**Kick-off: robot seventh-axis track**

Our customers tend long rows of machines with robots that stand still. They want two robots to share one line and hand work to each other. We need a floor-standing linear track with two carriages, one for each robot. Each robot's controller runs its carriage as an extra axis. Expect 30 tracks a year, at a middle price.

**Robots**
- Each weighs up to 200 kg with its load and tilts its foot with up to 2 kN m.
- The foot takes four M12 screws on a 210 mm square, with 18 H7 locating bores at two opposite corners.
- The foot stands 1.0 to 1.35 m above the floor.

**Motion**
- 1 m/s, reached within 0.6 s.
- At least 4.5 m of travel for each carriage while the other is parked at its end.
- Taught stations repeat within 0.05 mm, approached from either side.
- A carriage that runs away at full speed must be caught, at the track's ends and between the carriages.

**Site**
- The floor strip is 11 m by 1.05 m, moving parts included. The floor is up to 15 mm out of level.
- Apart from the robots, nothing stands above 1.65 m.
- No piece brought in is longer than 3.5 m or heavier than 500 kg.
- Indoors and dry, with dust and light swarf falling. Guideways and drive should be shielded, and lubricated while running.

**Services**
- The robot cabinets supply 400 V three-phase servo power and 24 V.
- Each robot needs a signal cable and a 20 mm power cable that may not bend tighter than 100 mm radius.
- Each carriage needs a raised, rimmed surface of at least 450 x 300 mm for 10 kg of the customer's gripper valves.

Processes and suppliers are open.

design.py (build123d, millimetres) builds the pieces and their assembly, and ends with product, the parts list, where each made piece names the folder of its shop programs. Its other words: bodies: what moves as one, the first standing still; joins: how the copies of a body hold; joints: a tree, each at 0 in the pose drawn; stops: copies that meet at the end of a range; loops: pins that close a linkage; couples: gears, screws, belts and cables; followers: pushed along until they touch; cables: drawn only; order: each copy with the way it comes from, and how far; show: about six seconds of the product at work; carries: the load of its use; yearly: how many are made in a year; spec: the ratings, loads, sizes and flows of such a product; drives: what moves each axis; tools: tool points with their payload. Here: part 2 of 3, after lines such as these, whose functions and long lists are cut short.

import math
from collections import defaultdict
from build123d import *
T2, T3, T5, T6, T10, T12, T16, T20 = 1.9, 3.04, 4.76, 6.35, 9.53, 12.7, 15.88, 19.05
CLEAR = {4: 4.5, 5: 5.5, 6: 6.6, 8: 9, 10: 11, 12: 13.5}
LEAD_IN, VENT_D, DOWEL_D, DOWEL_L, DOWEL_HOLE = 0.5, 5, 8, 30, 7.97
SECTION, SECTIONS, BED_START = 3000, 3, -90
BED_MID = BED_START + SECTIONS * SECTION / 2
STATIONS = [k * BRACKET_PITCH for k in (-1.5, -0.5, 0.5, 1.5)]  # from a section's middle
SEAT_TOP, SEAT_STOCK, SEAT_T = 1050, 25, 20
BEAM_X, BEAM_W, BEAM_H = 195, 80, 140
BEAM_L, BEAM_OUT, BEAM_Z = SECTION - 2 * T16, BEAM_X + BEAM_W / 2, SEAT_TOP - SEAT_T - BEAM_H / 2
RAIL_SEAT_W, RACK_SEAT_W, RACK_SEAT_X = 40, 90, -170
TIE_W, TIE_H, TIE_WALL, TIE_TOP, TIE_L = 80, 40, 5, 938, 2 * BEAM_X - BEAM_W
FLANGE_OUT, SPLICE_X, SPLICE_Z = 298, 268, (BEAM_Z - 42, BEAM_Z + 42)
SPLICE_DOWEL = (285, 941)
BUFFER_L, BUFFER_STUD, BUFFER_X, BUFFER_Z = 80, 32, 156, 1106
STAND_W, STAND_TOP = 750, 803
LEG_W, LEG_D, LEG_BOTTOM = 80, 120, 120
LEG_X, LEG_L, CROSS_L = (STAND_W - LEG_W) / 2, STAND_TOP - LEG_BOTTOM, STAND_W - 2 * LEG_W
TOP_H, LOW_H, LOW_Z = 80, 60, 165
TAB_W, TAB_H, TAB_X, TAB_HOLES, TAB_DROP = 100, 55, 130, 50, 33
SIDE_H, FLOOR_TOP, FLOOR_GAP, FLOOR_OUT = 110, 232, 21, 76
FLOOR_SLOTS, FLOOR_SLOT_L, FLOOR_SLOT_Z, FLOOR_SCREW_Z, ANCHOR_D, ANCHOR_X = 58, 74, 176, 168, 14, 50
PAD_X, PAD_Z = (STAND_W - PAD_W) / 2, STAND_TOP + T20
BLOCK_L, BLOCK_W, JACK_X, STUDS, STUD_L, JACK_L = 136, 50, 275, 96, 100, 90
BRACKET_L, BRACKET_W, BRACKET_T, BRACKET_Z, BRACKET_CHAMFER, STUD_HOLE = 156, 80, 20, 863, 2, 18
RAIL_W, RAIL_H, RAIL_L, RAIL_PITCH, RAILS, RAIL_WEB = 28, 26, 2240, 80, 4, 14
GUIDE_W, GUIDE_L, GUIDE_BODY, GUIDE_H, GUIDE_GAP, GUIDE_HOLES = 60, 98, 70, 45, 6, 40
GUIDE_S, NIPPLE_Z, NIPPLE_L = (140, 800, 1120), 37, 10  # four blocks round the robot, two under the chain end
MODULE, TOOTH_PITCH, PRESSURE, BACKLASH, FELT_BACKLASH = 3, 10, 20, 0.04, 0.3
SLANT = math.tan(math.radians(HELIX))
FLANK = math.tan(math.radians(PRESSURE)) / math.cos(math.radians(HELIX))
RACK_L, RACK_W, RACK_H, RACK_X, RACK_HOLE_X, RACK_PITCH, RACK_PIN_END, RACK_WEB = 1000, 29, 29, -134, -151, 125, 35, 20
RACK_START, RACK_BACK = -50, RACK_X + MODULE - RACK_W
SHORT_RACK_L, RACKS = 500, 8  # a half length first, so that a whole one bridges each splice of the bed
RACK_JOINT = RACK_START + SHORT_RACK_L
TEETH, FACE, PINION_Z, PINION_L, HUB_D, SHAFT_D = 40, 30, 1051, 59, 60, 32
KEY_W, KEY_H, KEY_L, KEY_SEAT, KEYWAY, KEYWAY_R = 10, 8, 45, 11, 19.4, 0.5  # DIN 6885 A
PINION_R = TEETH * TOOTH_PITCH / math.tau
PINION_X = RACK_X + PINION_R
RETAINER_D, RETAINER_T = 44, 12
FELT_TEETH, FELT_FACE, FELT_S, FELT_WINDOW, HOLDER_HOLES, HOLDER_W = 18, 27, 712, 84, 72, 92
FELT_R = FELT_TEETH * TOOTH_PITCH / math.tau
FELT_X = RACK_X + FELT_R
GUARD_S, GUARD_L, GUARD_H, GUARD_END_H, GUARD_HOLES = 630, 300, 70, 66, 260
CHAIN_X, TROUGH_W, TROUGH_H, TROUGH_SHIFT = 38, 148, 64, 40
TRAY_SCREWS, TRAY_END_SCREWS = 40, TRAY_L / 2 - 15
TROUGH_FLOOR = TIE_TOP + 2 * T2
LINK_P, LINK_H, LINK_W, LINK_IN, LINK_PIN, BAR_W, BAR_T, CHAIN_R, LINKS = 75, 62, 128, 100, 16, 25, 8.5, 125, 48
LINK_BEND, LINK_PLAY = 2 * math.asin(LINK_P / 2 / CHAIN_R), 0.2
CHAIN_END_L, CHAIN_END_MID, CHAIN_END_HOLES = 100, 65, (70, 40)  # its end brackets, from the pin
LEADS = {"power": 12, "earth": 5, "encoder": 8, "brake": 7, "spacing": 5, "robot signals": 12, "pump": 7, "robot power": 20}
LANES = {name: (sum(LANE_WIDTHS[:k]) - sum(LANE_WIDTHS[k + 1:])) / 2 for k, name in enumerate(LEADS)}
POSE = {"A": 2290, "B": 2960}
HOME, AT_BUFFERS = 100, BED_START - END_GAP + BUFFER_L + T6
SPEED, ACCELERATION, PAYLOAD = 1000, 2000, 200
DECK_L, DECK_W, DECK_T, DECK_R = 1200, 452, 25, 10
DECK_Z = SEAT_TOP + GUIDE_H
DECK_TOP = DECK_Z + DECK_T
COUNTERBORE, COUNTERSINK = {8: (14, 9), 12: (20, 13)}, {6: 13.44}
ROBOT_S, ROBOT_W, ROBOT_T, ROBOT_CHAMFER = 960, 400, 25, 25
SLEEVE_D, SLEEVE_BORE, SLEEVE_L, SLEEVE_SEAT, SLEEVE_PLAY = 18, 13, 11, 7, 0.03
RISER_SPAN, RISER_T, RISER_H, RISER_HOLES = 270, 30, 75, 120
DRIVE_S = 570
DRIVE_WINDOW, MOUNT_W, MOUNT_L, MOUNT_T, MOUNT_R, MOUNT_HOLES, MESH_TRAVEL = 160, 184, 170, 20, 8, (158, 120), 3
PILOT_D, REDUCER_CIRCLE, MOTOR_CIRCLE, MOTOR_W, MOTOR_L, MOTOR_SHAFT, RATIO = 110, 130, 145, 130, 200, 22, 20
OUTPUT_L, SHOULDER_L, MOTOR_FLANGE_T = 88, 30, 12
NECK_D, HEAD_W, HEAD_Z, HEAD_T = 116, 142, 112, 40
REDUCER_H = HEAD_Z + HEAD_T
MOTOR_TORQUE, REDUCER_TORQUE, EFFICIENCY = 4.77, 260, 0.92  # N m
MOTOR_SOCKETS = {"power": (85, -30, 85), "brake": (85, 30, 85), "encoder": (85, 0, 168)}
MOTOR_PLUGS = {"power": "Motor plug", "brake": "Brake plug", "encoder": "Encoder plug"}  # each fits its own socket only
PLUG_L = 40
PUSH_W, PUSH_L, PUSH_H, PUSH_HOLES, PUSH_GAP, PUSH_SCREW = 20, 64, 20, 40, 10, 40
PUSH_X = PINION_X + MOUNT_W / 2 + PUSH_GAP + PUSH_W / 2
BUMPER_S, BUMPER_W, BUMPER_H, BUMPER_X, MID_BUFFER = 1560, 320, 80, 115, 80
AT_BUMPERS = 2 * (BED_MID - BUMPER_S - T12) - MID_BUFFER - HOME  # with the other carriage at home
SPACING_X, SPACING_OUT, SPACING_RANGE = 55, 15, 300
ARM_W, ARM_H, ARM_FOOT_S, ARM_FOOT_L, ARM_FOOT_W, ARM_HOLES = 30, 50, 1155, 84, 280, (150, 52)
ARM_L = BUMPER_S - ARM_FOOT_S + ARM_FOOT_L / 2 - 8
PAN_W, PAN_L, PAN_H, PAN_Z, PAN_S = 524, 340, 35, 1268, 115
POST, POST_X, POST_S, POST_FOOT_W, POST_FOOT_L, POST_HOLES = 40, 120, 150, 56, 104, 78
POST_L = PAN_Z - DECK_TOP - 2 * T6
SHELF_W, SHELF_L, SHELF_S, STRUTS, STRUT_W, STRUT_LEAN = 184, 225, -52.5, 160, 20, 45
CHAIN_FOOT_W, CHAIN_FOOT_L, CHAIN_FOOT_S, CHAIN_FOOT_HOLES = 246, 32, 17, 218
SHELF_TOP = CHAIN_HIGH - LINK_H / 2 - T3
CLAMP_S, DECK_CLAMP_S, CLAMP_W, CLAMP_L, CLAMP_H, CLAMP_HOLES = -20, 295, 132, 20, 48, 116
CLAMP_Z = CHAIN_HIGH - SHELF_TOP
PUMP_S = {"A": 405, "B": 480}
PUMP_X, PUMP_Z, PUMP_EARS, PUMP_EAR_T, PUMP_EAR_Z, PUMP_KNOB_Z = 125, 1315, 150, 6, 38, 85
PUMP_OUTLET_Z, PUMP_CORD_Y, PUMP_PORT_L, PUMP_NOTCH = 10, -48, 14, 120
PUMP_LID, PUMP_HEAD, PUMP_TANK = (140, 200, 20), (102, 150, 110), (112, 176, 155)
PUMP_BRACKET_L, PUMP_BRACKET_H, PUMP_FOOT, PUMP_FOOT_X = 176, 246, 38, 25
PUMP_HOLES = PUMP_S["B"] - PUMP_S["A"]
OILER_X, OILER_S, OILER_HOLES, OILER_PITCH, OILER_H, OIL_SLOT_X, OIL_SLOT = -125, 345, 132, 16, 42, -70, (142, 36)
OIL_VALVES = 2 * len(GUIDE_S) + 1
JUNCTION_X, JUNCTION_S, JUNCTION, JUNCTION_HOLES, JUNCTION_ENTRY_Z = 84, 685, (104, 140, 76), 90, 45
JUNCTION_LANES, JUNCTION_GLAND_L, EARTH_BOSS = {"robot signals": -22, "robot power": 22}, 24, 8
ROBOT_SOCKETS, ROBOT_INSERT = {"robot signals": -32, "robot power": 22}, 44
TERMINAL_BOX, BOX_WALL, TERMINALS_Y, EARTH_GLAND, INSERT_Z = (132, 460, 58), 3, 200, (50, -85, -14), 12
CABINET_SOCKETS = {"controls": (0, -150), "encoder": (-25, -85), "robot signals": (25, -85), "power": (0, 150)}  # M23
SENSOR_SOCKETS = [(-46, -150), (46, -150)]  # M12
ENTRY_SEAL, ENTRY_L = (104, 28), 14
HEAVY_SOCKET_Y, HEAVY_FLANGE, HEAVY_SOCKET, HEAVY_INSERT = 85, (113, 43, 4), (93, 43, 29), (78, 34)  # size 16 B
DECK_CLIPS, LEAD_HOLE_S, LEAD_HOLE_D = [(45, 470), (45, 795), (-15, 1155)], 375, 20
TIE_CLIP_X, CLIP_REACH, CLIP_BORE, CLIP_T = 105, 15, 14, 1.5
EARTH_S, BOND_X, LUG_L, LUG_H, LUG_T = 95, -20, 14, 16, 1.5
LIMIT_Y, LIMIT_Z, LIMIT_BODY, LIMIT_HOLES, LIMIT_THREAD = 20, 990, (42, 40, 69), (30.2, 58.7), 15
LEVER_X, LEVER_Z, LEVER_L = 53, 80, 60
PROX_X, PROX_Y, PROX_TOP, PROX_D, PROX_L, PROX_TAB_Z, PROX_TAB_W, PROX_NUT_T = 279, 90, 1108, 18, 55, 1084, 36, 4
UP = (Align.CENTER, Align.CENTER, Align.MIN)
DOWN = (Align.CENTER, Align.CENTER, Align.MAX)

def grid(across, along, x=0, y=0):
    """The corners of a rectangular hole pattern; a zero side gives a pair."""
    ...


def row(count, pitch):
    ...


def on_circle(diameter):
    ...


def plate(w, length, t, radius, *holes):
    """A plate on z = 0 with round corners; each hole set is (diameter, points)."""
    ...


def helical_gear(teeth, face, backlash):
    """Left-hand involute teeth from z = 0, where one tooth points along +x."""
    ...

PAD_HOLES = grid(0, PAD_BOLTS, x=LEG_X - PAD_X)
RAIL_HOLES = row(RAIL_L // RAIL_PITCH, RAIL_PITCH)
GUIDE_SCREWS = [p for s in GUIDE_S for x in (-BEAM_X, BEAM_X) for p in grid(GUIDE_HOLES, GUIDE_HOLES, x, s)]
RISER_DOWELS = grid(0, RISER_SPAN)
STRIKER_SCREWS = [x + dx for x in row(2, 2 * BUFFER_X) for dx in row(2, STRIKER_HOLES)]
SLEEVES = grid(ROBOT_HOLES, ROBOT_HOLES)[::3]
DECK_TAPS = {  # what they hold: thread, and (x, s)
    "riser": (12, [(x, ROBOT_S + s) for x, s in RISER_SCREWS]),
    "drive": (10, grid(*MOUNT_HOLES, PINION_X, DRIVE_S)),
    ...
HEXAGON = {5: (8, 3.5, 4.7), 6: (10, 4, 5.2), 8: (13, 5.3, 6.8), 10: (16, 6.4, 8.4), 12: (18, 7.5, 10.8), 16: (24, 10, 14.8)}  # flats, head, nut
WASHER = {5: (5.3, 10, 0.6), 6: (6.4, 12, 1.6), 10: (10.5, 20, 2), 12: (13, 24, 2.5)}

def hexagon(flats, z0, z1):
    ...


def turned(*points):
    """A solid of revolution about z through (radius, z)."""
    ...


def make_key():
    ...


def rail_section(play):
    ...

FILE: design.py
def make_guide_block():
    """Origin: under the rail. End caps with wipers, and an oil nipple at +y."""
    with BuildPart() as part:
        with Locations((0, 0, GUIDE_GAP)):
            Box(GUIDE_W, GUIDE_BODY, GUIDE_H - GUIDE_GAP, align=UP)
            Box(GUIDE_W - 2, GUIDE_L, GUIDE_H - GUIDE_GAP - 1, align=UP)
        with Locations((0, GUIDE_L / 2, NIPPLE_Z)):
            Cylinder(4, 2 * NIPPLE_L, rotation=(90, 0, 0))
        with BuildSketch(Plane.XZ):
            add(rail_section(0.03))
        extrude(amount=GUIDE_L, both=True, mode=Mode.SUBTRACT)
        with Locations(*((x, y, GUIDE_H) for x, y in grid(GUIDE_HOLES, GUIDE_HOLES))):
            Hole(8 / 2, 11)
    return part.part


def make_rack(length):
    """Origin: on the pitch line, under the middle; right-hand teeth toward +x."""
    root, lean = -1.25 * MODULE, RACK_H * SLANT
    narrow, wide = (TOOTH_PITCH / 4 + x * FLANK for x in (root, MODULE))
    with BuildPart() as part:
        with Locations((MODULE, 0)):
            Box(RACK_W, length, RACK_H, align=(Align.MAX, Align.CENTER, Align.MIN))
        chamfer(part.edges().filter_by(Axis.Y).group_by(Axis.X)[0], 1)
        with Locations(*((RACK_HOLE_X - RACK_X, y, RACK_H) for y in row(length // RACK_PITCH, RACK_PITCH))):
            CounterBoreHole(CLEAR[8] / 2, 7, RACK_H - RACK_WEB, RACK_H)
        with Locations(*grid(0, length - 2 * RACK_PIN_END, x=RACK_HOLE_X - RACK_X)):
            Hole(DOWEL_D / 2)
        with BuildSketch():
            with Locations(*((0, y - lean / 2) for y in row(length // TOOTH_PITCH + 1, TOOTH_PITCH))):
                Polygon((root, -narrow), (MODULE, -wide), (MODULE, wide), (root, narrow), align=None)
        extrude(amount=math.hypot(RACK_H, lean), dir=Vector(0, lean, RACK_H).normalized(), mode=Mode.SUBTRACT)
    return part.part


def make_chain_link():
    """Pins at y = 0 on the inner cheeks, eyes at y = LINK_P in the outer ones, and two latticed cross bars."""
    # The stops inside the cheeks, which set the bend radius and carry each run where it hangs free, are left out
    r, inside, outside = LINK_H / 2, LINK_IN / 2, LINK_W / 2
    middle, play, horn = (inside + outside) / 2, LINK_PLAY, 20
    with BuildPart() as part:
        for x0, x1, own, other in ((inside, middle, 0, LINK_P), (middle, outside, LINK_P, 0)):
            with BuildSketch(Plane.YZ.offset(x0)):
                with Locations((own, 0)):
                    Circle(r)
                    Rectangle(LINK_P - horn, LINK_H, align=(Align.MAX if own else Align.MIN, Align.CENTER))
                with Locations((other, 0)):
                    Circle(r + 0.6, mode=Mode.SUBTRACT)
            extrude(amount=x1 - x0)
        with Locations(Plane.YZ.offset(middle)):
            Hole(r + 0.6, play)
            Cylinder(LINK_PIN / 2 - play / 2, outside - inside)
        with BuildSketch(Plane.YZ.offset(outside)):
            with Locations((LINK_P, 0)), PolarLocations(19.5, 6):
                Rectangle(13, 11)
        extrude(amount=-3, mode=Mode.SUBTRACT)
        with Locations(Plane.YZ), Locations((LINK_P, 0)):
            Hole(LINK_PIN / 2)
        mirror(about=Plane.YZ)
        for side in (-1, 1):
            with Locations((0, LINK_P / 2, side * (r - BAR_T / 2))):
                Box(LINK_IN, BAR_W, BAR_T)
            with Locations((0, LINK_P / 2, side * r)):
                Box(72, BAR_W, 6, mode=Mode.SUBTRACT)
            with BuildSketch(Plane.XY.offset(side * r)):
                with Locations(*((x, LINK_P / 2) for x in row(3, 22))), PolarLocations(2, 4):
                    Polygon((0, 0), (7.5, -7.5), (7.5, 7.5), align=None)
            extrude(amount=5.5, both=True, mode=Mode.SUBTRACT)
    return part.part


def chain_bracket(x0, x1, pin, mode):
    """Origin: on the chain's end pin. Two cheeks from x0 to x1, moulded in one with a floor for four screws toward +y."""
    r, behind = LINK_H / 2, (Align.MIN, Align.MAX, Align.MIN)
    with BuildPart() as part:
        with BuildSketch(Plane.YZ.offset(x0)):
            Circle(r)
            Rectangle(CHAIN_END_L, LINK_H, align=(Align.MIN, Align.CENTER))
        extrude(amount=x1 - x0)
        with Locations((0, CHAIN_END_L, -r)):
            Box(LINK_W / 2, CHAIN_END_L - r - 2, BAR_T, align=behind)
            with Locations((LINK_IN / 2, 0)):
                Box((LINK_W - LINK_IN) / 2, CHAIN_END_L - r - 2, LINK_H, align=behind)
        with Locations(Plane.YZ.offset(x0)):
            Cylinder(pin / 2, LINK_W / 2 - x0, align=UP, mode=mode)
        mirror(about=Plane.YZ)
        with Locations(*grid(*CHAIN_END_HOLES, y=CHAIN_END_MID)):
            Hole(CLEAR[6] / 2)
    return part.part


def make_fixed_chain_bracket():
    return chain_bracket((LINK_IN + LINK_W) / 4, LINK_W / 2, LINK_PIN, Mode.SUBTRACT)


def make_moving_chain_bracket():
    return chain_bracket(LINK_IN / 2, (LINK_IN + LINK_W) / 4 - LINK_PLAY, LINK_PIN - LINK_PLAY, Mode.ADD)


def make_cable_clamp():
    with BuildPart() as part:
        Box(CLAMP_W, CLAMP_L, CLAMP_H, align=UP)
        with Locations(*grid(CLAMP_HOLES, 0)):
            Hole(CLEAR[5] / 2)
        for name, d in LEADS.items():
            with Locations(Plane.XZ), Locations((LANES[name], CLAMP_Z)):
                Hole(d / 2)
    return part.part


def make_reducer_housing():
    """Origin: the middle of the output flange. The ring gear is the neck, and the motor's flange the head."""
    with BuildPart() as part:
        for z, w, t in ((0, NECK_D + 4, 18), (HEAD_Z, HEAD_W, HEAD_T)):
            with BuildSketch(Plane.XY.offset(z)) as flange:
                Rectangle(w, w)
                chamfer(flange.vertices(), 10)
            extrude(amount=t)
        Cylinder(NECK_D / 2, HEAD_Z, align=UP)
        Cylinder(PILOT_D / 2 - 0.01, SHOULDER_L - 2, align=DOWN)
        chamfer(part.edges().sort_by(Axis.Z)[0], 1)
        add(turned((0, -SHOULDER_L), (22.55, -SHOULDER_L), (22.55, -15.05), (40.05, -15.05), (40.05, 60), (0, 60)), mode=Mode.SUBTRACT)
        with Locations((0, 0, REDUCER_H)):
            add(turned((0, -110), (12.55, -110), (12.55, -70.05), (25.05, -70.05), (25.05, -14.95), (20, -14.95), (20, -7),
                       (PILOT_D / 2, -7), (PILOT_D / 2, 0), (0, 0)), mode=Mode.SUBTRACT)
            with Locations(*on_circle(MOTOR_CIRCLE)):
                Hole(8 / 2, 18)
        with Locations(Plane.XZ.offset(HEAD_W / 2)), Locations((0, HEAD_Z + HEAD_T / 2)):  # the plug over the hub's clamp screw
            Hole(6, 2)
        with Locations(*on_circle(REDUCER_CIRCLE)):
            Hole(8 / 2, 18)
    return part.part


KEY_Z = -(OUTPUT_L + SHOULDER_L) / 2


def make_reducer_output():
    """The planet carrier in its bearings, round the sun pinion, and the keyed shaft."""
    r = SHAFT_D / 2 - 0.01
    with BuildPart() as part:
        add(turned((0, -OUTPUT_L), (r - 1, -OUTPUT_L), (r, 1 - OUTPUT_L), (r, -SHOULDER_L), (22.5, -SHOULDER_L),
                   (22.5, -15), (40, -15), (40, 56), (10.5, 56), (10.5, 36.5), (0, 36.5)))
        with Locations((KEY_SEAT, 0, KEY_Z)):
            add(make_key(), mode=Mode.SUBTRACT)
        with Locations((0, 0, -OUTPUT_L)):
            Hole(12 / 2, 28)
    return part.part


def make_reducer_input():
    """The sun pinion, and the hub that clamps the motor's shaft; origin in the motor flange."""
    return turned((0, -115), (10, -115), (10, -95), (12.5, -95), (12.5, -70), (25, -70), (25, -15),
                  (MOTOR_SHAFT / 2, -15), (MOTOR_SHAFT / 2, -58), (0, -58))


def make_servo_stator():
    """Origin: the middle of the flange. Upward follow winding, brake and encoder; their sockets at +x look down."""
    with BuildPart() as part:
        with BuildSketch() as flange:
            Rectangle(MOTOR_W, MOTOR_W)
            chamfer(flange.vertices(), 8)
        extrude(amount=MOTOR_FLANGE_T)
        with BuildSketch():
            Rectangle(MOTOR_W, MOTOR_W)
            with Locations(*grid(MOTOR_W, MOTOR_W)):
                RectangleRounded(56, 56, 12, mode=Mode.SUBTRACT)
        extrude(amount=125)
        add(turned((0, -5), (PILOT_D / 2 - 0.02, -5), (PILOT_D / 2 - 0.02, 165), (45, 165), (45, MOTOR_L - 3), (42, MOTOR_L), (0, MOTOR_L)))
        add(turned((0, -5), (12.55, -5), (12.55, 24.95), (35.5, 24.95), (35.5, 115.05), (10.05, 115.05), (10.05, 139.8), (42.5, 139.8),
                   (42.5, 146.2), (6.5, 146.2), (6.5, 179.5), (21, 179.5), (21, 183), (0, 183)), mode=Mode.SUBTRACT)
        with Locations(*on_circle(MOTOR_CIRCLE)):
            Hole(CLEAR[8] / 2)
        with Locations(*MOTOR_SOCKETS.values()):
            Cylinder(23 / 2, 10, align=DOWN)
            with Locations((13, 0)):
                Box(56, 26, 26, align=(Align.MAX, Align.CENTER, Align.MIN))
    return part.part


def make_servo_rotor():
    """Shaft, magnets, brake disc and encoder disc."""
    return turned((0, -55), (MOTOR_SHAFT / 2, -55), (MOTOR_SHAFT / 2, -6), (12.5, -6), (12.5, 25), (35, 25), (35, 115), (10, 115),
                  (10, 140), (42, 140), (42, 146), (6, 146), (6, 180), (20, 180), (20, 182), (0, 182))


def make_motor_plug():
    return turned((11.5, 0), (13.5, 0), (13.5, 18), (12, 20), (12, 32), (8, PLUG_L), (0, PLUG_L), (0, 11), (11.5, 11))


def make_brake_plug():  # the same M23 shell round another insert
    return make_motor_plug()


def make_encoder_plug():  # the same M23 shell round another insert
    return make_motor_plug()


def make_sensor_plug():
    return turned((6, 0), (7.5, 0), (7.5, 28), (5, PLUG_L), (0, PLUG_L), (0, 9), (6, 9))


def make_felt_pinion():
    with BuildPart() as part:
        add(helical_gear(FELT_TEETH, FELT_FACE, FELT_BACKLASH))
        Hole(6.05)
    return part.part


FELT_SEAT = DECK_TOP - PINION_Z - 1
FELT_AXLE_L = FELT_SEAT + 20


def make_felt_axle():
    """Bored for the oil; origin at the felt pinion's underside."""
    with BuildPart() as part:
        add(turned((0, -3), (10, -3), (10, -0.1), (6, -0.1), (6, FELT_FACE + 0.1), (10, FELT_FACE + 0.1), (10, FELT_SEAT), (5, FELT_SEAT),
                   (5, FELT_AXLE_L), (2, FELT_AXLE_L), (2, 10), (0, 10)))
        with Locations(Plane.YZ), Locations((0, FELT_FACE / 2)):
            Hole(1)
    return part.part


PUMP_MID = PUMP_LID[0] / 2 + 2


def make_pump_head():
    """Origin: the lid's lower back edge. Motor cover, filler cap, mounting ears, outlet and gland."""
    w, length, h = PUMP_HEAD
    front, top = -PUMP_LID[1] / 2 + 4, PUMP_LID[2]
    with BuildPart() as part:
        with BuildSketch():
            RectangleRounded(*PUMP_LID[:2], 8, align=(Align.MIN, Align.CENTER))
        extrude(amount=top)
        with BuildSketch(Plane.XY.offset(top)):
            with Locations((PUMP_MID, front + length / 2)):
                RectangleRounded(w, length, 6)
        extrude(amount=h)
        fillet(part.edges().group_by(Axis.Z)[-1], 3)
        with Locations((0, 0, top)):
            Box(PUMP_EAR_T, PUMP_EARS + 24, 30, align=(Align.MIN, Align.CENTER, Align.MIN))
        with Locations((PUMP_MID, front + length + 23, top)):
            Cylinder(18, 14, align=UP)
        with Locations(*grid(PUMP_LID[0] - 14, PUMP_LID[1] - 14, x=PUMP_LID[0] / 2)):  # the tank's screws, on their bosses
            add(turned((0, -8), (2.5, -8), (2.5, -4), (6, -4), (6, top + 2), (4.5, top + 2), (3.5, top + 5), (0, top + 5)))
        with Locations(Plane.YZ):
            for y, r in ((0, 6), (PUMP_CORD_Y, 8)):
                with Locations((y, PUMP_OUTLET_Z)):
                    Cylinder(r, PUMP_PORT_L, align=DOWN)
            with Locations(*grid(PUMP_EARS, 0, y=PUMP_EAR_Z)):
                Hole(CLEAR[6] / 2, PUMP_EAR_T)
    return part.part


def make_pump_tank():
    w, length, h = PUMP_TANK
    with BuildPart() as part:
        for wall, mode in ((0, Mode.ADD), (3, Mode.SUBTRACT)):
            with BuildSketch():
                RectangleRounded(w - 2 * wall, length - 2 * wall, 14 - wall)
            extrude(amount=h - wall, dir=(0, 0, -1), mode=mode)
        with Locations((w / 2, -10, -h / 2 - 18)):  # the level gauge
            Box(2, 60, 95)
    return part.part


def make_pump_works():
    """Gear pump, its drive tube and the float switch, hanging in the tank."""
    with BuildPart() as part:
        Box(70, 130, 4, align=DOWN)
        with Locations((0, -35)):
            Cylinder(10, 100, align=DOWN)
        with Locations((0, -35, -100)):
            Box(64, 60, 42, align=DOWN)
        with Locations((0, 45)):
            add(turned((0, -135), (14, -135), (14, -110), (4, -110), (4, 0), (0, 0)))
    return part.part


def make_pump_panel():
    """Timer panel: two displays and four keys."""
    with BuildPart() as part:
        Box(84, 60, 2, align=UP)
        with Locations(*((x, 12, 2) for x in row(2, 38))):
            Box(30, 18, 2, mode=Mode.SUBTRACT)
        with Locations(*((x, -15) for x in row(4, 19))):
            Cylinder(6, 3, align=UP)
    return part.part


def make_pump_knob():
    return turned((0, 0), (11, 0), (11, 4), (8, 5), (8, 12), (0, 12))


def make_oil_distributor():
    with BuildPart() as part:
        Box(20, OILER_HOLES + 16, 20, align=UP)
        with Locations((0, 0, 10)):
            Cylinder(6, OILER_HOLES + 36, rotation=(90, 0, 0))
        with Locations(*((0, y) for y in row(OIL_VALVES, OILER_PITCH))):
            add(hexagon(11, 20, OILER_H))
        with Locations(*grid(0, OILER_HOLES)):
            Hole(CLEAR[5] / 2)
    return part.part


def enclosure(w, length, h, screws):
    with BuildPart() as part:
        with BuildSketch():
            RectangleRounded(w, length, 6)
        extrude(amount=h)
        offset(amount=-BOX_WALL, openings=part.faces().sort_by(Axis.Z)[-1])
        with Locations(*screws):
            Hole(CLEAR[5] / 2)
    return part.part


def enclosure_lid(w, length):
    with BuildPart() as part:
        add(plate(w, length, BOX_WALL, 6))
        with Locations(*grid(w - 14, length - 14)):  # captive screws
            Cylinder(3.5, BOX_WALL + 2, align=UP)
    return part.part


def heavy_socket(insert):
    """A 32-pole bulkhead socket on z = 0; its insert reaches that far into the box."""
    with BuildPart() as part:
        Box(*HEAVY_FLANGE, align=UP)
        Box(*HEAVY_SOCKET, align=UP)
        Box(*HEAVY_INSERT, insert, align=DOWN)
        with Locations((0, 0, HEAVY_SOCKET[2])):
            Box(*HEAVY_INSERT, 8, align=DOWN, mode=Mode.SUBTRACT)
    return part.part


def round_socket(insert):
    """An M23 socket on z = 0."""
    return turned((0, -insert), (10, -insert), (10, 0), (14, 0), (14, 3), (11.5, 3), (11.5, 20), (9.5, 20), (9.5, 10), (0, 10))


def make_terminal_box():
    """A cable entry frame at -y. Below, the sockets for the cabinet and the switches: signals toward -y, power toward +y."""
    with BuildPart() as part:
        add(enclosure(*TERMINAL_BOX, grid(TRAY_SCREWS, 0)))
        with Locations(Plane.XZ.offset(TERMINAL_BOX[1] / 2)), Locations((0, CLAMP_Z)):
            Box(ENTRY_SEAL[0] + 12, ENTRY_SEAL[1] + 12, ENTRY_L, align=UP)
            Box(*ENTRY_SEAL, 2 * ENTRY_L, mode=Mode.SUBTRACT)
        with Locations(*(Pos(at) * Rot(180, 0, 0) for at in CABINET_SOCKETS.values())):
            add(round_socket(INSERT_Z))
        with Locations(Pos(0, HEAVY_SOCKET_Y) * Rot(180, 0, 0)):
            add(heavy_socket(INSERT_Z))
        with Locations(*SENSOR_SOCKETS):
            Cylinder(8, 8, align=DOWN)
            Cylinder(6, 16, align=DOWN)
        with Locations(EARTH_GLAND):
            Cylinder(6, -EARTH_GLAND[2], align=UP)
            Hole(LEADS["earth"] / 2)
    return part.part


def make_entry_seal():
    """The split insert of the entry frame, with a hole for each cable."""
    with BuildPart() as part:
        with BuildSketch(Plane.XZ):
            Rectangle(*ENTRY_SEAL)
            for name, d in LEADS.items():
                with Locations((LANES[name], 0)):
                    Circle(d / 2, mode=Mode.SUBTRACT)
        extrude(amount=ENTRY_L / 2, both=True)
    return part.part


def make_terminal_box_lid():
    return enclosure_lid(*TERMINAL_BOX[:2])


def terminals(count):
    with BuildPart() as part:
        Box(6 * count, 35, 8, align=UP)
        with Locations(*((x, 0, 8) for x in row(count, 6))):
            Box(5.5, 40, 34, align=UP)
    return part.part


def make_terminal_strip():
    return terminals(19)


def make_junction_box():
    """Two M32 glands at -y, and an earth boss on each side."""
    with BuildPart() as part:
        add(enclosure(*JUNCTION, grid(0, JUNCTION_HOLES)))
        with Locations(Plane.XZ.offset(JUNCTION[1] / 2)), Locations(*((x, JUNCTION_ENTRY_Z) for x in JUNCTION_LANES.values())):
            add(hexagon(36, 0, 6))
            Cylinder(17, JUNCTION_GLAND_L, align=UP)
            Hole(LEADS["robot power"] / 2, JUNCTION_GLAND_L)
        with Locations(*(Plane((side * JUNCTION[0] / 2, 0, JUNCTION_ENTRY_Z), z_dir=(side, 0, 0)) for side in (-1, 1))):
            add(turned((2.5, 0), (7, 0), (7, EARTH_BOSS), (2.5, EARTH_BOSS)))
            Hole(5 / 2, 2)
    return part.part


def make_junction_box_lid():
    """The robot's two sockets look up, just behind its foot."""
    with BuildPart() as part:
        add(enclosure_lid(*JUNCTION[:2]))
        with Locations(Pos(ROBOT_SOCKETS["robot power"], 0, BOX_WALL) * Rot(0, 0, 90)):
            add(heavy_socket(ROBOT_INSERT))
        with Locations((ROBOT_SOCKETS["robot signals"], 0, BOX_WALL)):
            add(round_socket(ROBOT_INSERT))
    return part.part


def make_earth_lug():
    with BuildPart() as part:
        with BuildSketch():
            with Locations((0, LUG_L / 2)):
                SlotCenterToCenter(LUG_L, 12, rotation=90)
        extrude(amount=LUG_T)
        with Locations((0, LUG_L)):
            Cylinder(4, LUG_H, align=UP)
        Hole(CLEAR[5] / 2)
    return part.part


def make_cable_clip():
    with BuildPart() as part:
        with BuildSketch(Plane.XZ):
            with Locations((-6, 0)):
                Rectangle(CLIP_REACH + 6, CLIP_T, align=(Align.MIN, Align.MAX))
            with Locations((CLIP_REACH, -CLIP_BORE / 2 - 1)):
                Circle(CLIP_BORE / 2 + 1)
                Circle(CLIP_BORE / 2, mode=Mode.SUBTRACT)
        extrude(amount=6, both=True)
        Hole(CLEAR[5] / 2)
    return part.part


def make_limit_switch_body():
    """Origin: the middle of its lower back edge. Its four holes are tapped M6 from the back."""
    deep, w, h = LIMIT_BODY
    face = Plane.YZ.shift_origin((0, 0, h / 2))
    with BuildPart() as part:
        with BuildSketch(face):
            RectangleRounded(w, h, 4)
        extrude(amount=deep)
        with BuildSketch(face.offset(deep)) as lid:
            Rectangle(w - 2, h - 2)
            chamfer(lid.vertices(), 16)
        extrude(amount=7)
        with Locations(face.offset(deep + 7)), Locations((0, 24), *grid(26, 0, y=-12)):  # the lid's screws
            Cylinder(3, 1.5, align=UP)
        with Locations(face), Locations(*grid(*LIMIT_HOLES)):
            Hole(5.2 / 2)
            Cylinder(6 / 2, LIMIT_THREAD, align=UP, mode=Mode.SUBTRACT)
        with Locations((deep / 2 + 3, 0)):
            Hole(20 / 2, 12)
    return part.part


def make_limit_switch_head():
    """Origin: on the lever's shaft, in the lever's back face."""
    with BuildPart() as part:
        with Locations((-25, 0, LIMIT_BODY[2] - LEVER_Z)):
            Box(30, 30, 28, align=UP)
        chamfer(part.edges().filter_by(Axis.Z), 3)
        with Locations(part.faces().sort_by(Axis.Z)[-1]), Locations(*grid(21, 21)):  # its four screws
            Cylinder(2.5, 2, align=UP)
        with Locations(Plane.YZ):
            add(turned((0, -12), (9, -12), (9, -0.1), (0, -0.1)))
            add(turned((0, -25.1), (6.1, -25.1), (6.1, -19.9), (3.55, -19.9), (3.55, 0), (0, 0)), mode=Mode.SUBTRACT)
    return part.part


def make_limit_switch_lever():
    with BuildPart() as part:
        with BuildSketch(Plane.YZ):
            Circle(8)
            with Locations((0, LEVER_L / 2)):
                SlotCenterToCenter(LEVER_L, 10, rotation=90)
                SlotOverall(LEVER_L - 22, 4, rotation=90, mode=Mode.SUBTRACT)
        extrude(amount=4)
        with Locations(Plane.YZ):
            add(turned((0, -25), (6, -25), (6, -20), (3.5, -20), (3.5, 7), (0, 7)))
            with Locations((0, LEVER_L, 4)):
                Cylinder(17.5 / 2, 7, align=UP)
    return part.part


def make_gland():
    with BuildPart() as part:
        add(turned((0, -9), (10, -9), (10, 5), (11.5, 5), (11.5, 16), (8, 20), (0, 20)))
        add(hexagon(24, 0, 4))
        Hole(7 / 2)
    return part.part


def make_proximity_switch():
    r = PROX_D / 2
    return turned((0, -PROX_L), (4, -PROX_L), (6, 8 - PROX_L), (r, 8 - PROX_L), (r, -10), (8, -10), (8, 0), (0, 0))


def make_proximity_nut():
    with BuildPart() as part:
        add(hexagon(24, 0, PROX_NUT_T))
        Hole(PROX_D / 2)
    return part.part


# ---------------------------------------------------------------- Layout, in the order of assembly

places, bodies, flanges, rack_seats, strikers, joins, order = defaultdict(list), defaultdict(list, frame=[]), {}, [], {}, [], []
joints, stops, couples, loops, followers, drives, tools, cables = [], [], [], [], [], [], [], []
ABOVE, BELOW, SIDES, WAY = (0, 0, 1), (0, 0, -1), (1, -1), {"A": 1, "B": -1}
MIDDLES = [BED_MID + y for y in row(SECTIONS, SECTION)]


def place(piece, *locations, body=None):
    """Sets copies of a piece, and gives their names."""
    first = len(places[piece]) + 1
    places[piece] += locations
    names = [f"{piece}-{first + k}" for k in range(len(locations))]
    if body:
        bodies[body] += names
    return names


def put(steps, names, way=None, travel=60, **more):
    steps.append({"put": names, **({"from": way, "travel": travel} if way else {}), **more})
    return names


def weld(copy, *others):
    # MIG fillet welds, stitched along the seats; their beads are left out
    joins.extend([copy, other, "weld"] for other in others)


def aim(point, way):
    """At the point, with the piece's z along the way."""
    return Plane(point, z_dir=way).location


def about(sign):
    return Rot(0, 0, 0 if sign > 0 else 180)


def upright(t):
    """Stands a plate across the track, about its middle plane."""
    return Rot(90, 0, 0) * Pos(0, 0, -t / 2)


def facing(point, side, way, t):
    """Lays a plate about its middle plane, turned over as needed to bring its x and y to those signs."""
    return Plane(point, x_dir=(side, 0, 0), z_dir=(0, 0, side * way)).location * Pos(0, 0, -t / 2)


def from_end(c, x, d, z):
    """The point at d from carriage c's own end of the stand."""
    return x, BED_MID + WAY[c] * (d - BED_MID), z


def on(c, x, s, z):
    """The point at s on carriage c."""
    return from_end(c, x, POSE[c] + s, z)


def lay_table(k, middle):
    steps, outer = [], {-1: k == 0, 1: k == SECTIONS - 1}
    ends = {way: middle + way * (SECTION / 2 + BED_START * outer[way]) for way in outer}
    leg_y = [ends[-1] + LEG_D / 2, middle + STATIONS[1], middle + STATIONS[2], ends[1] - LEG_D / 2]
    legs = {(side, y): place("Leg", Pos(side * LEG_X, y, LEG_BOTTOM + LEG_L / 2) * about(side))[0] for y in leg_y for side in SIDES}
    put(steps, list(legs.values()))
    bays = ["End" if outer[-1] else "Joint", "Middle", "End" if outer[1] else "Joint"]
    for cross, long, z, way in (("Low cross tube", "stringer", LOW_Z, BELOW), ("Top cross tube", "top rail", STAND_TOP - TOP_H / 2, ABOVE)):
        tubes = []
        for y in leg_y:
            tubes += place(cross, Pos(0, y, z))
            weld(tubes[-1], legs[1, y], legs[-1, y])
        for side in SIDES:
            for bay, y0, y1 in zip(bays, leg_y, leg_y[1:]):
                tubes += place(f"{bay} {long}", Pos(side * LEG_X, (y0 + y1) / 2, z))
                weld(tubes[-1], legs[side, y0], legs[side, y1])
        put(steps, tubes[:len(leg_y)], way, 100)
        put(steps, tubes[len(leg_y):], way, 100)
    tops, bottoms, sides = [], [], {side: [] for side in SIDES}
    for (side, y), leg in legs.items():
        n = leg_y.index(y)
        way = -1 if n < 2 else 1
        piece = "Joint top plate" if n in (0, 3) and not outer[way] else "Top plate"
        tops += place(piece, facing((side * PAD_X, middle + STATIONS[n], STAND_TOP + T20 / 2), side, way, T20))
        bottoms += place("Leg plate", Pos(side * LEG_X, y, LEG_BOTTOM - T16))
        sides[side] += place("Side plate", Pos(side * (STAND_W + T12) / 2, y, FLOOR_TOP - SIDE_H / 2) * Rot(0, 0, 90) * upright(T12))
        weld(leg, tops[-1], bottoms[-1], sides[side][-1])
        weld(tops[-1], tubes[n])
        if piece == "Joint top plate":
            bottoms += place("Joining tab", Pos(side * TAB_X, ends[way], STAND_TOP - TOP_H) * about(-way))
            weld(bottoms[-1], tubes[n])
    put(steps, tops, ABOVE)
    put(steps, bottoms, BELOW)
    for side in SIDES:
        put(steps, sides[side], (side, 0, 0))
    put(steps, place("Foot nut", *(Pos(side * LEG_X, y, LEG_BOTTOM - T16 - HEXAGON[16][2]) for side, y in legs)), BELOW)
    put(steps, place("Levelling foot", *(Pos(side * LEG_X, y, 0) for side, y in legs)), BELOW, 80)
    for side in SIDES:
        x, out = side * (STAND_W / 2 + T12), (side, 0, 0)
        put(steps, place("Floor bracket", *(Pos(x, y, FLOOR_GAP) * about(side) for y in leg_y)), out)
        put(steps, place("Screw M8x16", *(aim((x + side * T6, y + dy, FLOOR_SCREW_Z), out) for y in leg_y for dy in row(2, FLOOR_SLOTS))), out)
    order.append({"group": f"table {k + 1}", "steps": steps})
    put(order, [f"@table {k + 1}"], (0, 1, 0) if k else None)
    if k:
        holes = [side * TAB_X + x for side in SIDES for x in row(2, TAB_HOLES)]
        for piece, way in (("Bolt M12x30", -1), ("Nut M12", 1)):
            put(order, place(piece, *(aim((x, ends[-1] + way * T6, STAND_TOP - TOP_H - TAB_DROP), (0, way, 0)) for x in holes)), (0, way, 0))


def lay_pads():
    spots = [Pos(0, middle + y, PAD_Z) * about(side) for middle in MIDDLES for y in STATIONS for side in SIDES]
    for n, at in enumerate(spots, 1):
        steps = []
        weld(*put(steps, place("Pad", at * Pos(PAD_X, 0, 0))), *put(steps, place("Pad block", at * Pos(JACK_X, 0, T20)), ABOVE))
        order.append({"group": f"pad {n}", "steps": steps})
        put(order, [f"@pad {n}"], ABOVE)
    put(order, place("Pad bolt", *(at * Pos(PAD_X + x, y, T20) for at in spots for x, y in PAD_HOLES)), ABOVE)
    put(order, place("Stud", *(at * Pos(JACK_X, y, T20 + STUD_L) for at in spots for y in row(2, STUDS))), ABOVE)


def lay_section(k, middle):
    steps, beams, kind = [], {}, "Middle" if 0 < k < SECTIONS - 1 else "End"
    ties = put(steps, place("Cross tie", *(Pos(0, middle + y, TIE_TOP - TIE_H / 2) for y in STATIONS)))
    for side in SIDES:
        piece = "Beam" if side < 0 or kind == "Middle" else "Far switch beam" if k else "Near switch beam"
        at, out = Pos(0, middle, 0) * about(side), (side, 0, 0)
        beams[side], = put(steps, place(piece, at * Pos(BEAM_X, 0, BEAM_Z)), out)
        weld(beams[side], *ties)
        ribs = []
        for way in SIDES:
            y = middle + way * BEAM_L / 2
            flange = place("Beam flange", Plane((side * BEAM_X, y, BEAM_Z), x_dir=out, z_dir=(0, way, 0)).location)
            flanges[k, side, way] = put(steps, flange, (0, way, 0))
            ribs += place("Flange rib", facing((side * BEAM_OUT, y, sum(SPLICE_Z) / 2), side, -way, T10))
            weld(beams[side], *flange, ribs[-1])
            weld(ribs[-1], *flange)
        put(steps, ribs, out)
        for n, y in enumerate(STATIONS, 1):
            name, bracket = f"bracket {k + 1}.{n} {'right' if side > 0 else 'left'}", []
            foot = put(bracket, place("Bracket foot", at * Pos(JACK_X, y, BRACKET_Z)))
            for way in SIDES:
                gusset = place("Gusset", at * Pos(BEAM_OUT, y + way * (BRACKET_L + T10) / 2, BRACKET_Z) * upright(T10))
                weld(*put(bracket, gusset, (0, side * way, 0)), *foot, beams[side])
            order.append({"group": name, "steps": bracket})
            put(steps, [f"@{name}"], out)
    seats = [*place(f"{kind} rail seat", Pos(BEAM_X, middle, SEAT_TOP)), *place(f"{kind} rack seat", Pos(RACK_SEAT_X, middle, SEAT_TOP))]
    for copy, side in zip(put(steps, seats, ABOVE), SIDES):
        weld(copy, beams[side])
    rack_seats.append(seats[1])
    order.append({"group": f"bed section {k + 1}", "steps": steps})
    brackets = [Pos(side * JACK_X, middle + y, 0) for y in STATIONS for side in SIDES]
    put(steps, place("Jack nut", *(at * Pos(0, 0, BRACKET_Z + BRACKET_T) for at in brackets)), ABOVE)
    put(steps, place("Jack screw", *(at * Pos(0, 0, PAD_Z + T20 + T16 + JACK_L) for at in brackets)), ABOVE)
    put(order, [f"@bed section {k + 1}"], ABOVE, 220)
    if k:
        joint = middle - SECTION / 2
        for side in SIDES:
            dowel = place("Dowel", aim((side * SPLICE_DOWEL[0], joint - DOWEL_L / 2, SPLICE_DOWEL[1]), (0, 1, 0)))
            put(order, dowel, path=[[0, -35, 0], [side * 120, 0, 0]])
            joins.extend([*dowel, *flanges[end], "press"] for end in ((k - 1, side, 1), (k, side, -1)))
        bolt_flanges(joint - T16, joint + T16, 1)
    put(order, place("Clamp nut", *(at * Pos(0, y, BRACKET_Z + BRACKET_T) for at in brackets for y in row(2, STUDS))), ABOVE)


def bolt_flanges(head_y, nut_y, way, length=50):
    for side in SIDES:
        for piece, y, travel in (("Black washer M12", head_y, -5), (f"Screw M12x{length}", head_y - way * WASHER[12][2], -length - 2),
                                 ("Nut M12", nut_y, 22)):
            names = place(piece, *(aim((side * SPLICE_X, y, z), (0, way * travel, 0)) for z in SPLICE_Z))
            put(order, names, path=[[0, way * travel, 0], [side * 120, 0, 0]])


TIES = [middle + y for middle in MIDDLES for y in STATIONS]
TROUGH_D, CLAMP_D, BOX_D, CLIP_D = TIES[:3], TIES[4], TIES[5], TIES[:5]  # what the ties carry, from each end


def lay_troughs():
    put(order, place("Tray", *(Pos(0, y, TIE_TOP) for y in MIDDLES)), (0, -1, 0), SECTIONS * SECTION)
    ends = [Pos(from_end(c, CHAIN_X, MIDDLES[0] - TROUGH_SHIFT, TIE_TOP + T2)) * about(WAY[c]) for c in WAY]
    put(order, place("End trough", *ends) + place("Chain trough", Pos(CHAIN_X, BED_MID, TIE_TOP + T2)), ABOVE, 130)
    on_ties, at_ends = ([Pos(from_end(c, CHAIN_X + x, d, TROUGH_FLOOR)) for c in WAY for d in spots for x in row(2, TRAY_SCREWS)]
                        for spots in (TROUGH_D, [MIDDLES[0] - TRAY_END_SCREWS]))
    put(order, place("Screw M5x10", *on_ties, *at_ends), ABOVE)
    put(order, place("Nut M5", *(at * aim((0, 0, -2 * T2), BELOW) for at in at_ends)), BELOW, 20)

def lay_ways():
    """Rails and racks are pressed against their shoulders while they are screwed down. None ends on a splice of the bed."""
    rails = [BED_MID + y for y in row(RAILS, RAIL_L)]
    for y in rails:
        put(order, place("Guide rail", *(Pos(side * BEAM_X, y, SEAT_TOP) for side in SIDES)), ABOVE)
    screws = [Pos(side * BEAM_X, y + dy, SEAT_TOP + RAIL_WEB) for side in SIDES for y in rails for dy in RAIL_HOLES]
    put(order, place("Screw M8x25", *screws), ABOVE)
    racks = [("Short rack", RACK_START, SHORT_RACK_L), *(("Rack", RACK_JOINT + k * RACK_L, RACK_L) for k in range(RACKS))]
    screws, pins = [], []
    for piece, start, length in racks:
        put(order, place(piece, Pos(RACK_X, start + length / 2, SEAT_TOP)), ABOVE)
        screws += [start + length / 2 + y for y in row(length // RACK_PITCH, RACK_PITCH)]
        pins += [start + RACK_PIN_END, start + length - RACK_PIN_END]
    put(order, place("Screw M8x30", *(Pos(RACK_HOLE_X, y, SEAT_TOP + RACK_WEB) for y in screws)), ABOVE)
    dowels = put(order, place("Dowel", *(Pos(RACK_HOLE_X, y, SEAT_TOP - DOWEL_L / 2) for y in pins)), ABOVE)
    joins.extend([dowel, rack_seats[(y - BED_START) // SECTION], "press"] for dowel, y in zip(dowels, pins))


def lay_cable_clamp(point, body=None):
    put(order, place("Cable clamp", Pos(point), body=body), ABOVE)
    put(order, place("Screw M5x60", *(Pos(point) * Pos(x, 0, CLAMP_H) for x in row(2, CLAMP_HOLES)), body=body), ABOVE, 70)


def lay_clips(steps, spots, body=None):
    put(steps, place("Cable clip", *spots, body=body), BELOW, 20)
    put(steps, place("Screw M5x10", *(at * aim((0, 0, -CLIP_T), BELOW) for at in spots), body=body), BELOW, 20)


def lay_chain_bracket(c, bracket, pin, body):
    at = Pos(from_end(c, CHAIN_X, *pin)) * about(WAY[c])
    put(order, place(bracket, at, body=body), ABOVE, 150)
    for piece, z in (("Washer M6", BAR_T), ("Screw M6x20", BAR_T + WASHER[6][2])):
        put(order, place(piece, *(at * Pos(x, y, z - LINK_H / 2) for x, y in grid(*CHAIN_END_HOLES, y=CHAIN_END_MID)), body=body), ABOVE)


def lay_terminal_box(c):
    at = Pos(from_end(c, CHAIN_X, BOX_D, TROUGH_FLOOR)) * about(WAY[c])
    seal = place("Entry seal", Pos(from_end(c, CHAIN_X, BOX_D - (TERMINAL_BOX[1] + ENTRY_L) / 2, TROUGH_FLOOR + CLAMP_Z)))
    put(order, place("Terminal box", at) + place("Terminal strip", at * Pos(0, TERMINALS_Y, BOX_WALL)) + seal, ABOVE, 180)
    for piece, z in (("Contact washer", BOX_WALL), ("Screw M5x16", BOX_WALL + WASHER[5][2])):
        put(order, place(piece, *(at * Pos(x, 0, z) for x in row(2, TRAY_SCREWS))), ABOVE, 80)
    put(order, place("Terminal box lid", at * Pos(0, 0, TERMINAL_BOX[2])), ABOVE, 100)
    put(order, place("Sensor plug", *(at * aim((x, y, -8), BELOW) for x, y in SENSOR_SOCKETS)), BELOW, 20)
    lay_cable_clamp(from_end(c, CHAIN_X, CLAMP_D, TROUGH_FLOOR))
    lay_clips(order, [Pos(from_end(c, TIE_CLIP_X, d, TIE_TOP - TIE_H)) for d in CLIP_D])
    lug = Pos(from_end(c, TIE_CLIP_X, BOX_D, TIE_TOP - TIE_H)) * about(WAY[c]) * Rot(180, 0, 0)
    put(order, place("Earth lug", lug), BELOW, 20)
    put(order, place("Screw M5x10", lug * Pos(0, 0, LUG_T)), BELOW, 20)


def in_mesh(centre, radius):
    """Turns a pinion so that a tooth lies in a gap of the rack."""
    gap = RACK_START + (centre[2] - SEAT_TOP - RACK_H / 2) * SLANT
    return Rot(0, 0, 180 - math.degrees((gap - centre[1]) % TOOTH_PITCH / radius))


def rack_at(y):
    return f"Rack-{int((y - RACK_JOINT) // RACK_L) + 1}"


def screw_down(c, screw, what, height, *further):
    """The screws that hold something of that height on the carriage plate."""
    points = [Pos(on(c, x, s, DECK_TOP + height)) for x, s in DECK_TAPS[what][1]]
    put(order, place(screw, *points, body=f"carriage {c}"), path=[[0, 0, height + DECK_T], *further])


def lay_drive(c):
    """Gives the motor's place."""
    way, car, gear, rotor, steps = WAY[c], f"carriage {c}", f"pinion {c}", f"motor {c}", []
    flange, centre = on(c, PINION_X, DRIVE_S, DECK_TOP + MOUNT_T), on(c, PINION_X, DRIVE_S, PINION_Z)
    reducer, shaft, motor = Pos(flange), Pos(flange) * in_mesh(centre, PINION_R), Pos(flange) * Pos(0, 0, REDUCER_H)
    output, inlet = place("Reducer output", shaft, body=gear), place("Reducer input", motor, body=rotor)
    put(steps, place("Reducer housing", reducer, body=car) + output + inlet)
    put(steps, place("Drive plate", reducer, body=car), BELOW, 100)
    put(steps, place("Screw M8x35", *(reducer * aim((x, y, -MOUNT_T), BELOW) for x, y in on_circle(REDUCER_CIRCLE)), body=car), BELOW)
    put(steps, place("Key", shaft * Pos(KEY_SEAT, 0, KEY_Z), body=gear), tuple(shaft.x_axis.direction), 20)
    pinion = put(steps, place("Pinion", Pos(centre) * in_mesh(centre, PINION_R), body=gear), BELOW, 70)
    put(steps, place("Retainer", aim(centre, BELOW), body=gear), BELOW)
    put(steps, place("Bolt M12x30", aim(centre, BELOW) * Pos(0, 0, RETAINER_T), body=gear), BELOW)
    servo = put(steps, place("Servo stator", motor, body=car) + place("Servo rotor", motor, body=rotor), ABOVE, 70)
    put(steps, place("Screw M8x25", *(motor * Pos(x, y, MOTOR_FLANGE_T) for x, y in on_circle(MOTOR_CIRCLE)), body=car), ABOVE, 30)
    order.append({"group": f"drive {c}", "steps": steps})
    put(order, [f"@drive {c}"], path=[[8, 0, 0], [0, 0, 120]])
    for piece, height in (("Washer M10", MOUNT_T), ("Screw M10x40", MOUNT_T + WASHER[10][2])):
        screw_down(c, piece, "drive", height, [0, way * 160, 0], [0, 0, 150])
    block = Pos(on(c, PUSH_X, DRIVE_S, DECK_TOP))
    put(order, place("Push block", block, body=car), ABOVE)
    screw_down(c, "Screw M8x35", "push block", PUSH_H)
    for piece, x in (("Nut M8", PUSH_W / 2), ("Push screw", PUSH_SCREW - PUSH_GAP - PUSH_W / 2)):
        put(order, place(piece, block * aim((x, 0, PUSH_H / 2), (1, 0, 0)), body=car), (1, 0, 0), 45)

    steps, felt_centre = [], on(c, FELT_X, FELT_S, DECK_TOP - FELT_SEAT)
    felt = place("Felt pinion", Pos(felt_centre) * in_mesh(felt_centre, FELT_R), body=f"felt pinion {c}")
    put(steps, place("Felt axle", Pos(felt_centre), body=car) + felt)
    put(steps, place("Felt holder", Pos(on(c, FELT_X, FELT_S, DECK_TOP)), body=car), ABOVE)
    put(steps, place("Lock nut M10", Pos(on(c, FELT_X, FELT_S, DECK_TOP + T6)), body=car), ABOVE)
    order.append({"group": f"rack oiler {c}", "steps": steps})
    put(order, [f"@rack oiler {c}"], path=[[8, 0, 0], [0, 0, 100]])
    screw_down(c, "Screw M6x20", "felt holder", T6)

    # The carriages share the track: each is the other's inward stop, and has its whole range with the other at home.
    other = "B" if c == "A" else "A"
    joints.append({"name": car, "type": "slide", "on": "frame", "moves": car, "at": on(c, 0, ROBOT_S, DECK_Z), "axis": [0, 1, 0],
                   "range": sorted(way * (d - POSE[c]) for d in (AT_BUFFERS, AT_BUMPERS)),
                   "after": {f"carriage {other}": way * (POSE[other] - HOME)}})
    stops.append({"joint": car, "at": way * (AT_BUMPERS - POSE[c]), "between": ["Bumper plate-1", "Middle buffer-1"][::way]})
    for name, at in ((gear, centre), (f"felt pinion {c}", felt_centre), (rotor, tuple(motor.position))):
        joints.append({"name": name, "type": "hinge", "on": car, "moves": name, "at": at, "axis": ABOVE})
    couples.extend([
        {"follows": gear, "drive": car, "ratio": 360 / (TEETH * TOOTH_PITCH), "between": [*pinion, rack_at(centre[1])]},
        {"follows": f"felt pinion {c}", "drive": car, "ratio": 360 / (FELT_TEETH * TOOTH_PITCH), "between": [*felt, rack_at(felt_centre[1])]},
        {"follows": rotor, "drive": gear, "ratio": RATIO, "between": inlet + output, "unit": True}])
    rated, peak = (int(1000 * torque / PINION_R) for torque in (MOTOR_TORQUE * RATIO * EFFICIENCY, REDUCER_TORQUE))
    drives.append({"joint": car, "by": servo, "rated": rated, "peak": peak, "speed": SPEED, "brake": True})
    return motor


def lay_weldments(c):
    """Bumper frame with its sensor, chain stand and pan posts."""
    way, car = WAY[c], f"carriage {c}"
    steps = []
    foot = put(steps, place("Bumper foot", Pos(on(c, 0, ARM_FOOT_S, DECK_TOP)), body=car))
    arms = [Pos(on(c, side * BUMPER_X, BUMPER_S - ARM_L / 2, DECK_TOP + T12 + ARM_H / 2)) for side in SIDES]
    arms = put(steps, place("Bumper arm", *arms, body=car), ABOVE)
    front = Pos(on(c, 0, BUMPER_S + T12, DECK_TOP + BUMPER_H / 2)) * about(way) * Rot(-90, 0, 0)
    face = put(steps, place("Bumper plate", front * Pos(0, 0, -T12), body=car), (0, way, 0))
    for arm in arms:
        weld(arm, *foot, *face)
    lay_clips(steps, [Pos(on(c, way * BUMPER_X, BUMPER_S - ARM_L / 2, DECK_TOP + T12)) * about(-way)], car)
    order.append({"group": f"bumper {c}", "steps": steps})
    put(order, [f"@bumper {c}"], ABOVE)
    screw_down(c, "Screw M10x25", "bumper", T12)
    if c == "B":
        put(order, place("Middle buffer", *(front * Pos(side * BUMPER_X, 0, 0) for side in SIDES), body=car), (0, way, 0))

    steps, spot = [], front * Pos(SPACING_X, 0, 0)  # the two sensors look past each other, each at the other's plate
    put(steps, place("Spacing sensor", spot * Pos(0, 0, SPACING_OUT), body=car))
    put(steps, place("Proximity nut", spot * Pos(0, 0, -T12 - PROX_NUT_T), body=car), (0, -way, 0))
    order.append({"group": f"spacing sensor {c}", "steps": steps})
    put(order, [f"@spacing sensor {c}"], (0, -way, 0))
    put(order, place("Proximity nut", spot, body=car), (0, way, 0))

    steps = []
    foot = put(steps, place("Shelf foot", Pos(on(c, CHAIN_X, CHAIN_FOOT_S, DECK_TOP)), body=car))
    struts = [Pos(on(c, CHAIN_X + x, CHAIN_FOOT_S, DECK_TOP + T6)) * Rot(0, 0, 90 * way) * upright(T10) for x in row(2, STRUTS)]
    struts = put(steps, place("Shelf strut", *struts, body=car), ABOVE)
    shelf = put(steps, place("Shelf", Pos(on(c, CHAIN_X, SHELF_S, SHELF_TOP - T6)) * about(way), body=car), ABOVE)
    for strut in struts:
        weld(strut, *foot, *shelf)
    order.append({"group": f"chain stand {c}", "steps": steps})
    put(order, [f"@chain stand {c}"], ABOVE)
    screw_down(c, "Screw M8x20", "chain stand", T6)
    lay_cable_clamp(on(c, CHAIN_X, CLAMP_S, SHELF_TOP), car)
    lay_cable_clamp(on(c, CHAIN_X, DECK_CLAMP_S, DECK_TOP), car)

    steps = []
    brace = put(steps, place("Post brace", Pos(on(c, 0, POST_S, DECK_TOP + T6 + 5 + POST / 2)), body=car))
    for side in SIDES:
        post = put(steps, place("Post", Pos(on(c, side * POST_X, POST_S, DECK_TOP + T6 + POST_L / 2)), body=car), (side, 0, 0))
        foot = put(steps, place("Post foot", Pos(on(c, side * POST_X, POST_S, DECK_TOP)), body=car), BELOW)
        bar = put(steps, place("Pan bar", Pos(on(c, side * POST_X, PAN_S, PAN_Z - T6)), body=car), ABOVE)
        weld(*post, *brace, *foot, *bar)
    order.append({"group": f"posts {c}", "steps": steps})
    put(order, [f"@posts {c}"], ABOVE, 160)
    screw_down(c, "Screw M8x20", "posts", T6)


def lay_pump(c):
    car, at = f"carriage {c}", Pos(on(c, PUMP_X, PUMP_S[c], PUMP_Z))
    front, right = -PUMP_LID[1] / 2 + 4, PUMP_MID + PUMP_HEAD[0] / 2
    put(order, place("Pump bracket", Pos(on(c, PUMP_X, PUMP_S[c], DECK_TOP)), body=car), ABOVE)
    screws = [Pos(on(c, x, s, DECK_TOP + T5)) for x, s in grid(0, PUMP_HOLES, PUMP_X + PUMP_FOOT_X, PUMP_S[c])]
    put(order, place("Screw M8x20", *screws, body=car), ABOVE)
    put(order, [*place("Pump head", at, body=car),
                *place("Pump tank", at * Pos(PUMP_MID, 0, 0), body=car),
                *place("Pump works", at * Pos(PUMP_MID, 0, 0), body=car),
                *place("Pump panel", at * Pos(right, front + 92, 68) * Plane.YZ.location, body=car),
                *place("Pump knob", at * aim((PUMP_MID - 30, front, PUMP_KNOB_Z), (0, -1, 0)), body=car)], (1, 0, 0), 120)
    put(order, place("Lock nut M6", *(at * aim((PUMP_EAR_T, y, PUMP_EAR_Z), (1, 0, 0)) for y in row(2, PUMP_EARS)), body=car), ABOVE, 120)
    put(order, place("Screw M6x20", *(at * aim((-T5, y, PUMP_EAR_Z), (-1, 0, 0)) for y in row(2, PUMP_EARS)), body=car), (-1, 0, 0), 25)
    put(order, place("Oil distributor", Pos(on(c, OILER_X, OILER_S, DECK_TOP)), body=car), ABOVE)
    screw_down(c, "Screw M5x30", "distributor", 20)


def lay_junction_box(c):
    way, car = WAY[c], f"carriage {c}"
    box, out = Pos(on(c, JUNCTION_X, JUNCTION_S, DECK_TOP)), (-1, 0, 0)
    put(order, place("Junction box", box * about(way), body=car), ABOVE, 160)
    screw_down(c, "Contact washer", "junction box", BOX_WALL)
    screw_down(c, "Screw M5x10", "junction box", BOX_WALL + WASHER[5][2])
    put(order, place("Junction box lid", box * Pos(0, 0, JUNCTION[2]), body=car), ABOVE, 100)
    lug = box * Pos(-JUNCTION[0] / 2 - EARTH_BOSS, 0, JUNCTION_ENTRY_Z) * Rot(0, -90, 0) * about(way)
    put(order, place("Earth lug", lug, body=car), out, 20)
    put(order, place("Screw M5x10", lug * Pos(0, 0, LUG_T), body=car), out, 20)
    put(order, place("Earth lug", *(Pos(on(c, x, s, DECK_TOP)) * about(way) for x, s in DECK_TAPS["earth"][1]), body=car), ABOVE)
    screw_down(c, "Screw M5x10", "earth", LUG_T)


def lay_robot_mount(c):
    car, mount, steps, bars = f"carriage {c}", Pos(on(c, 0, ROBOT_S, DECK_TOP)), [], []
    for turn in range(0, 360, 90):
        bars += put(steps, place("Riser bar", mount * Rot(0, 0, turn) * Pos(0, RISER_SPAN / 2, 0), body=car), ABOVE if turn else None, 90)
    for bar, before in zip(bars, bars[-1:] + bars):
        weld(bar, before)
    for z, way in ((0, BELOW), (RISER_H, ABOVE)):
        dowels = put(steps, place("Riser dowel", *(mount * Pos(x, y, z - DOWEL_L / 2) for x, y in RISER_DOWELS), body=car), way)
        joins.extend([dowel, bar, "press"] for dowel, bar in zip(dowels, (bars[2], bars[0])))
    order.append({"group": f"riser {c}", "steps": steps})
    put(order, [f"@riser {c}"], ABOVE, 90)
    face = mount * Pos(0, 0, RISER_H + ROBOT_T)
    robot_plate, = put(order, place("Robot plate", face, body=car), ABOVE)
    screw_down(c, "Screw M12x110", "riser", RISER_H + ROBOT_T - COUNTERBORE[12][1])
    for sleeve in put(order, place("Locating sleeve", *(face * Pos(x, y, -SLEEVE_SEAT) for x, y in SLEEVES), body=car), ABOVE):
        joins.append([sleeve, robot_plate, "rests"])
    tools.append({"on": robot_plate, "at": tuple(face.position), "payload_kg": PAYLOAD})


NIPPLE_WAYS = (1, 1, -1)  # along s, for each pair of blocks


def lay_carriage(c):
    """Gives the motor's place."""
    way, car, outward = WAY[c], f"carriage {c}", (0, -WAY[c], 0)
    blocks = [Pos(on(c, side * BEAM_X, s, SEAT_TOP)) * about(way * toward) for s, toward in zip(GUIDE_S, NIPPLE_WAYS) for side in SIDES]
    put(order, place("Guide block", *blocks, body=car), outward, POSE[c] + DECK_L - BED_START)
    steps = []
    put(steps, place(f"Carriage plate {c}", Pos(on(c, 0, 0, DECK_TOP)), body=car))
    put(steps, place("Pinion guard", Pos(on(c, 0, GUARD_S, DECK_Z)), body=car), BELOW)
    put(steps, place("Screw M5x10", *(aim(on(c, x, s, DECK_Z - T2), BELOW) for x, s in DECK_TAPS["guard"][1]), body=car), BELOW, 80)
    lay_clips(steps, [Pos(on(c, x, s, DECK_Z)) for x, s in DECK_CLIPS], car)
    pads = [Pos(on(c, side * BUFFER_X, 0, BUFFER_Z)) * Rot(90 * way, 0, 0) for side in SIDES]
    strikers[c] = put(steps, place("Striker", *pads, body=car), outward)
    put(steps, place("Striker screw", *(aim(on(c, x, -T6, BUFFER_Z), outward) for x in STRIKER_SCREWS), body=car), outward)
    order.append({"group": f"deck {c}", "steps": steps})
    put(order, [f"@deck {c}"], ABOVE, 100)
    put(order, place("Screw M8x25", *(Pos(on(c, x, s, DECK_TOP - COUNTERBORE[8][1])) for x, s in GUIDE_SCREWS), body=car), ABOVE)
    motor = lay_drive(c)
    put(order, [place(plug, motor * aim(MOTOR_SOCKETS[lead], BELOW), body=car)[0] for lead, plug in MOTOR_PLUGS.items()], BELOW, 20)
    lay_junction_box(c)
    lay_weldments(c)
    lay_robot_mount(c)
    return motor
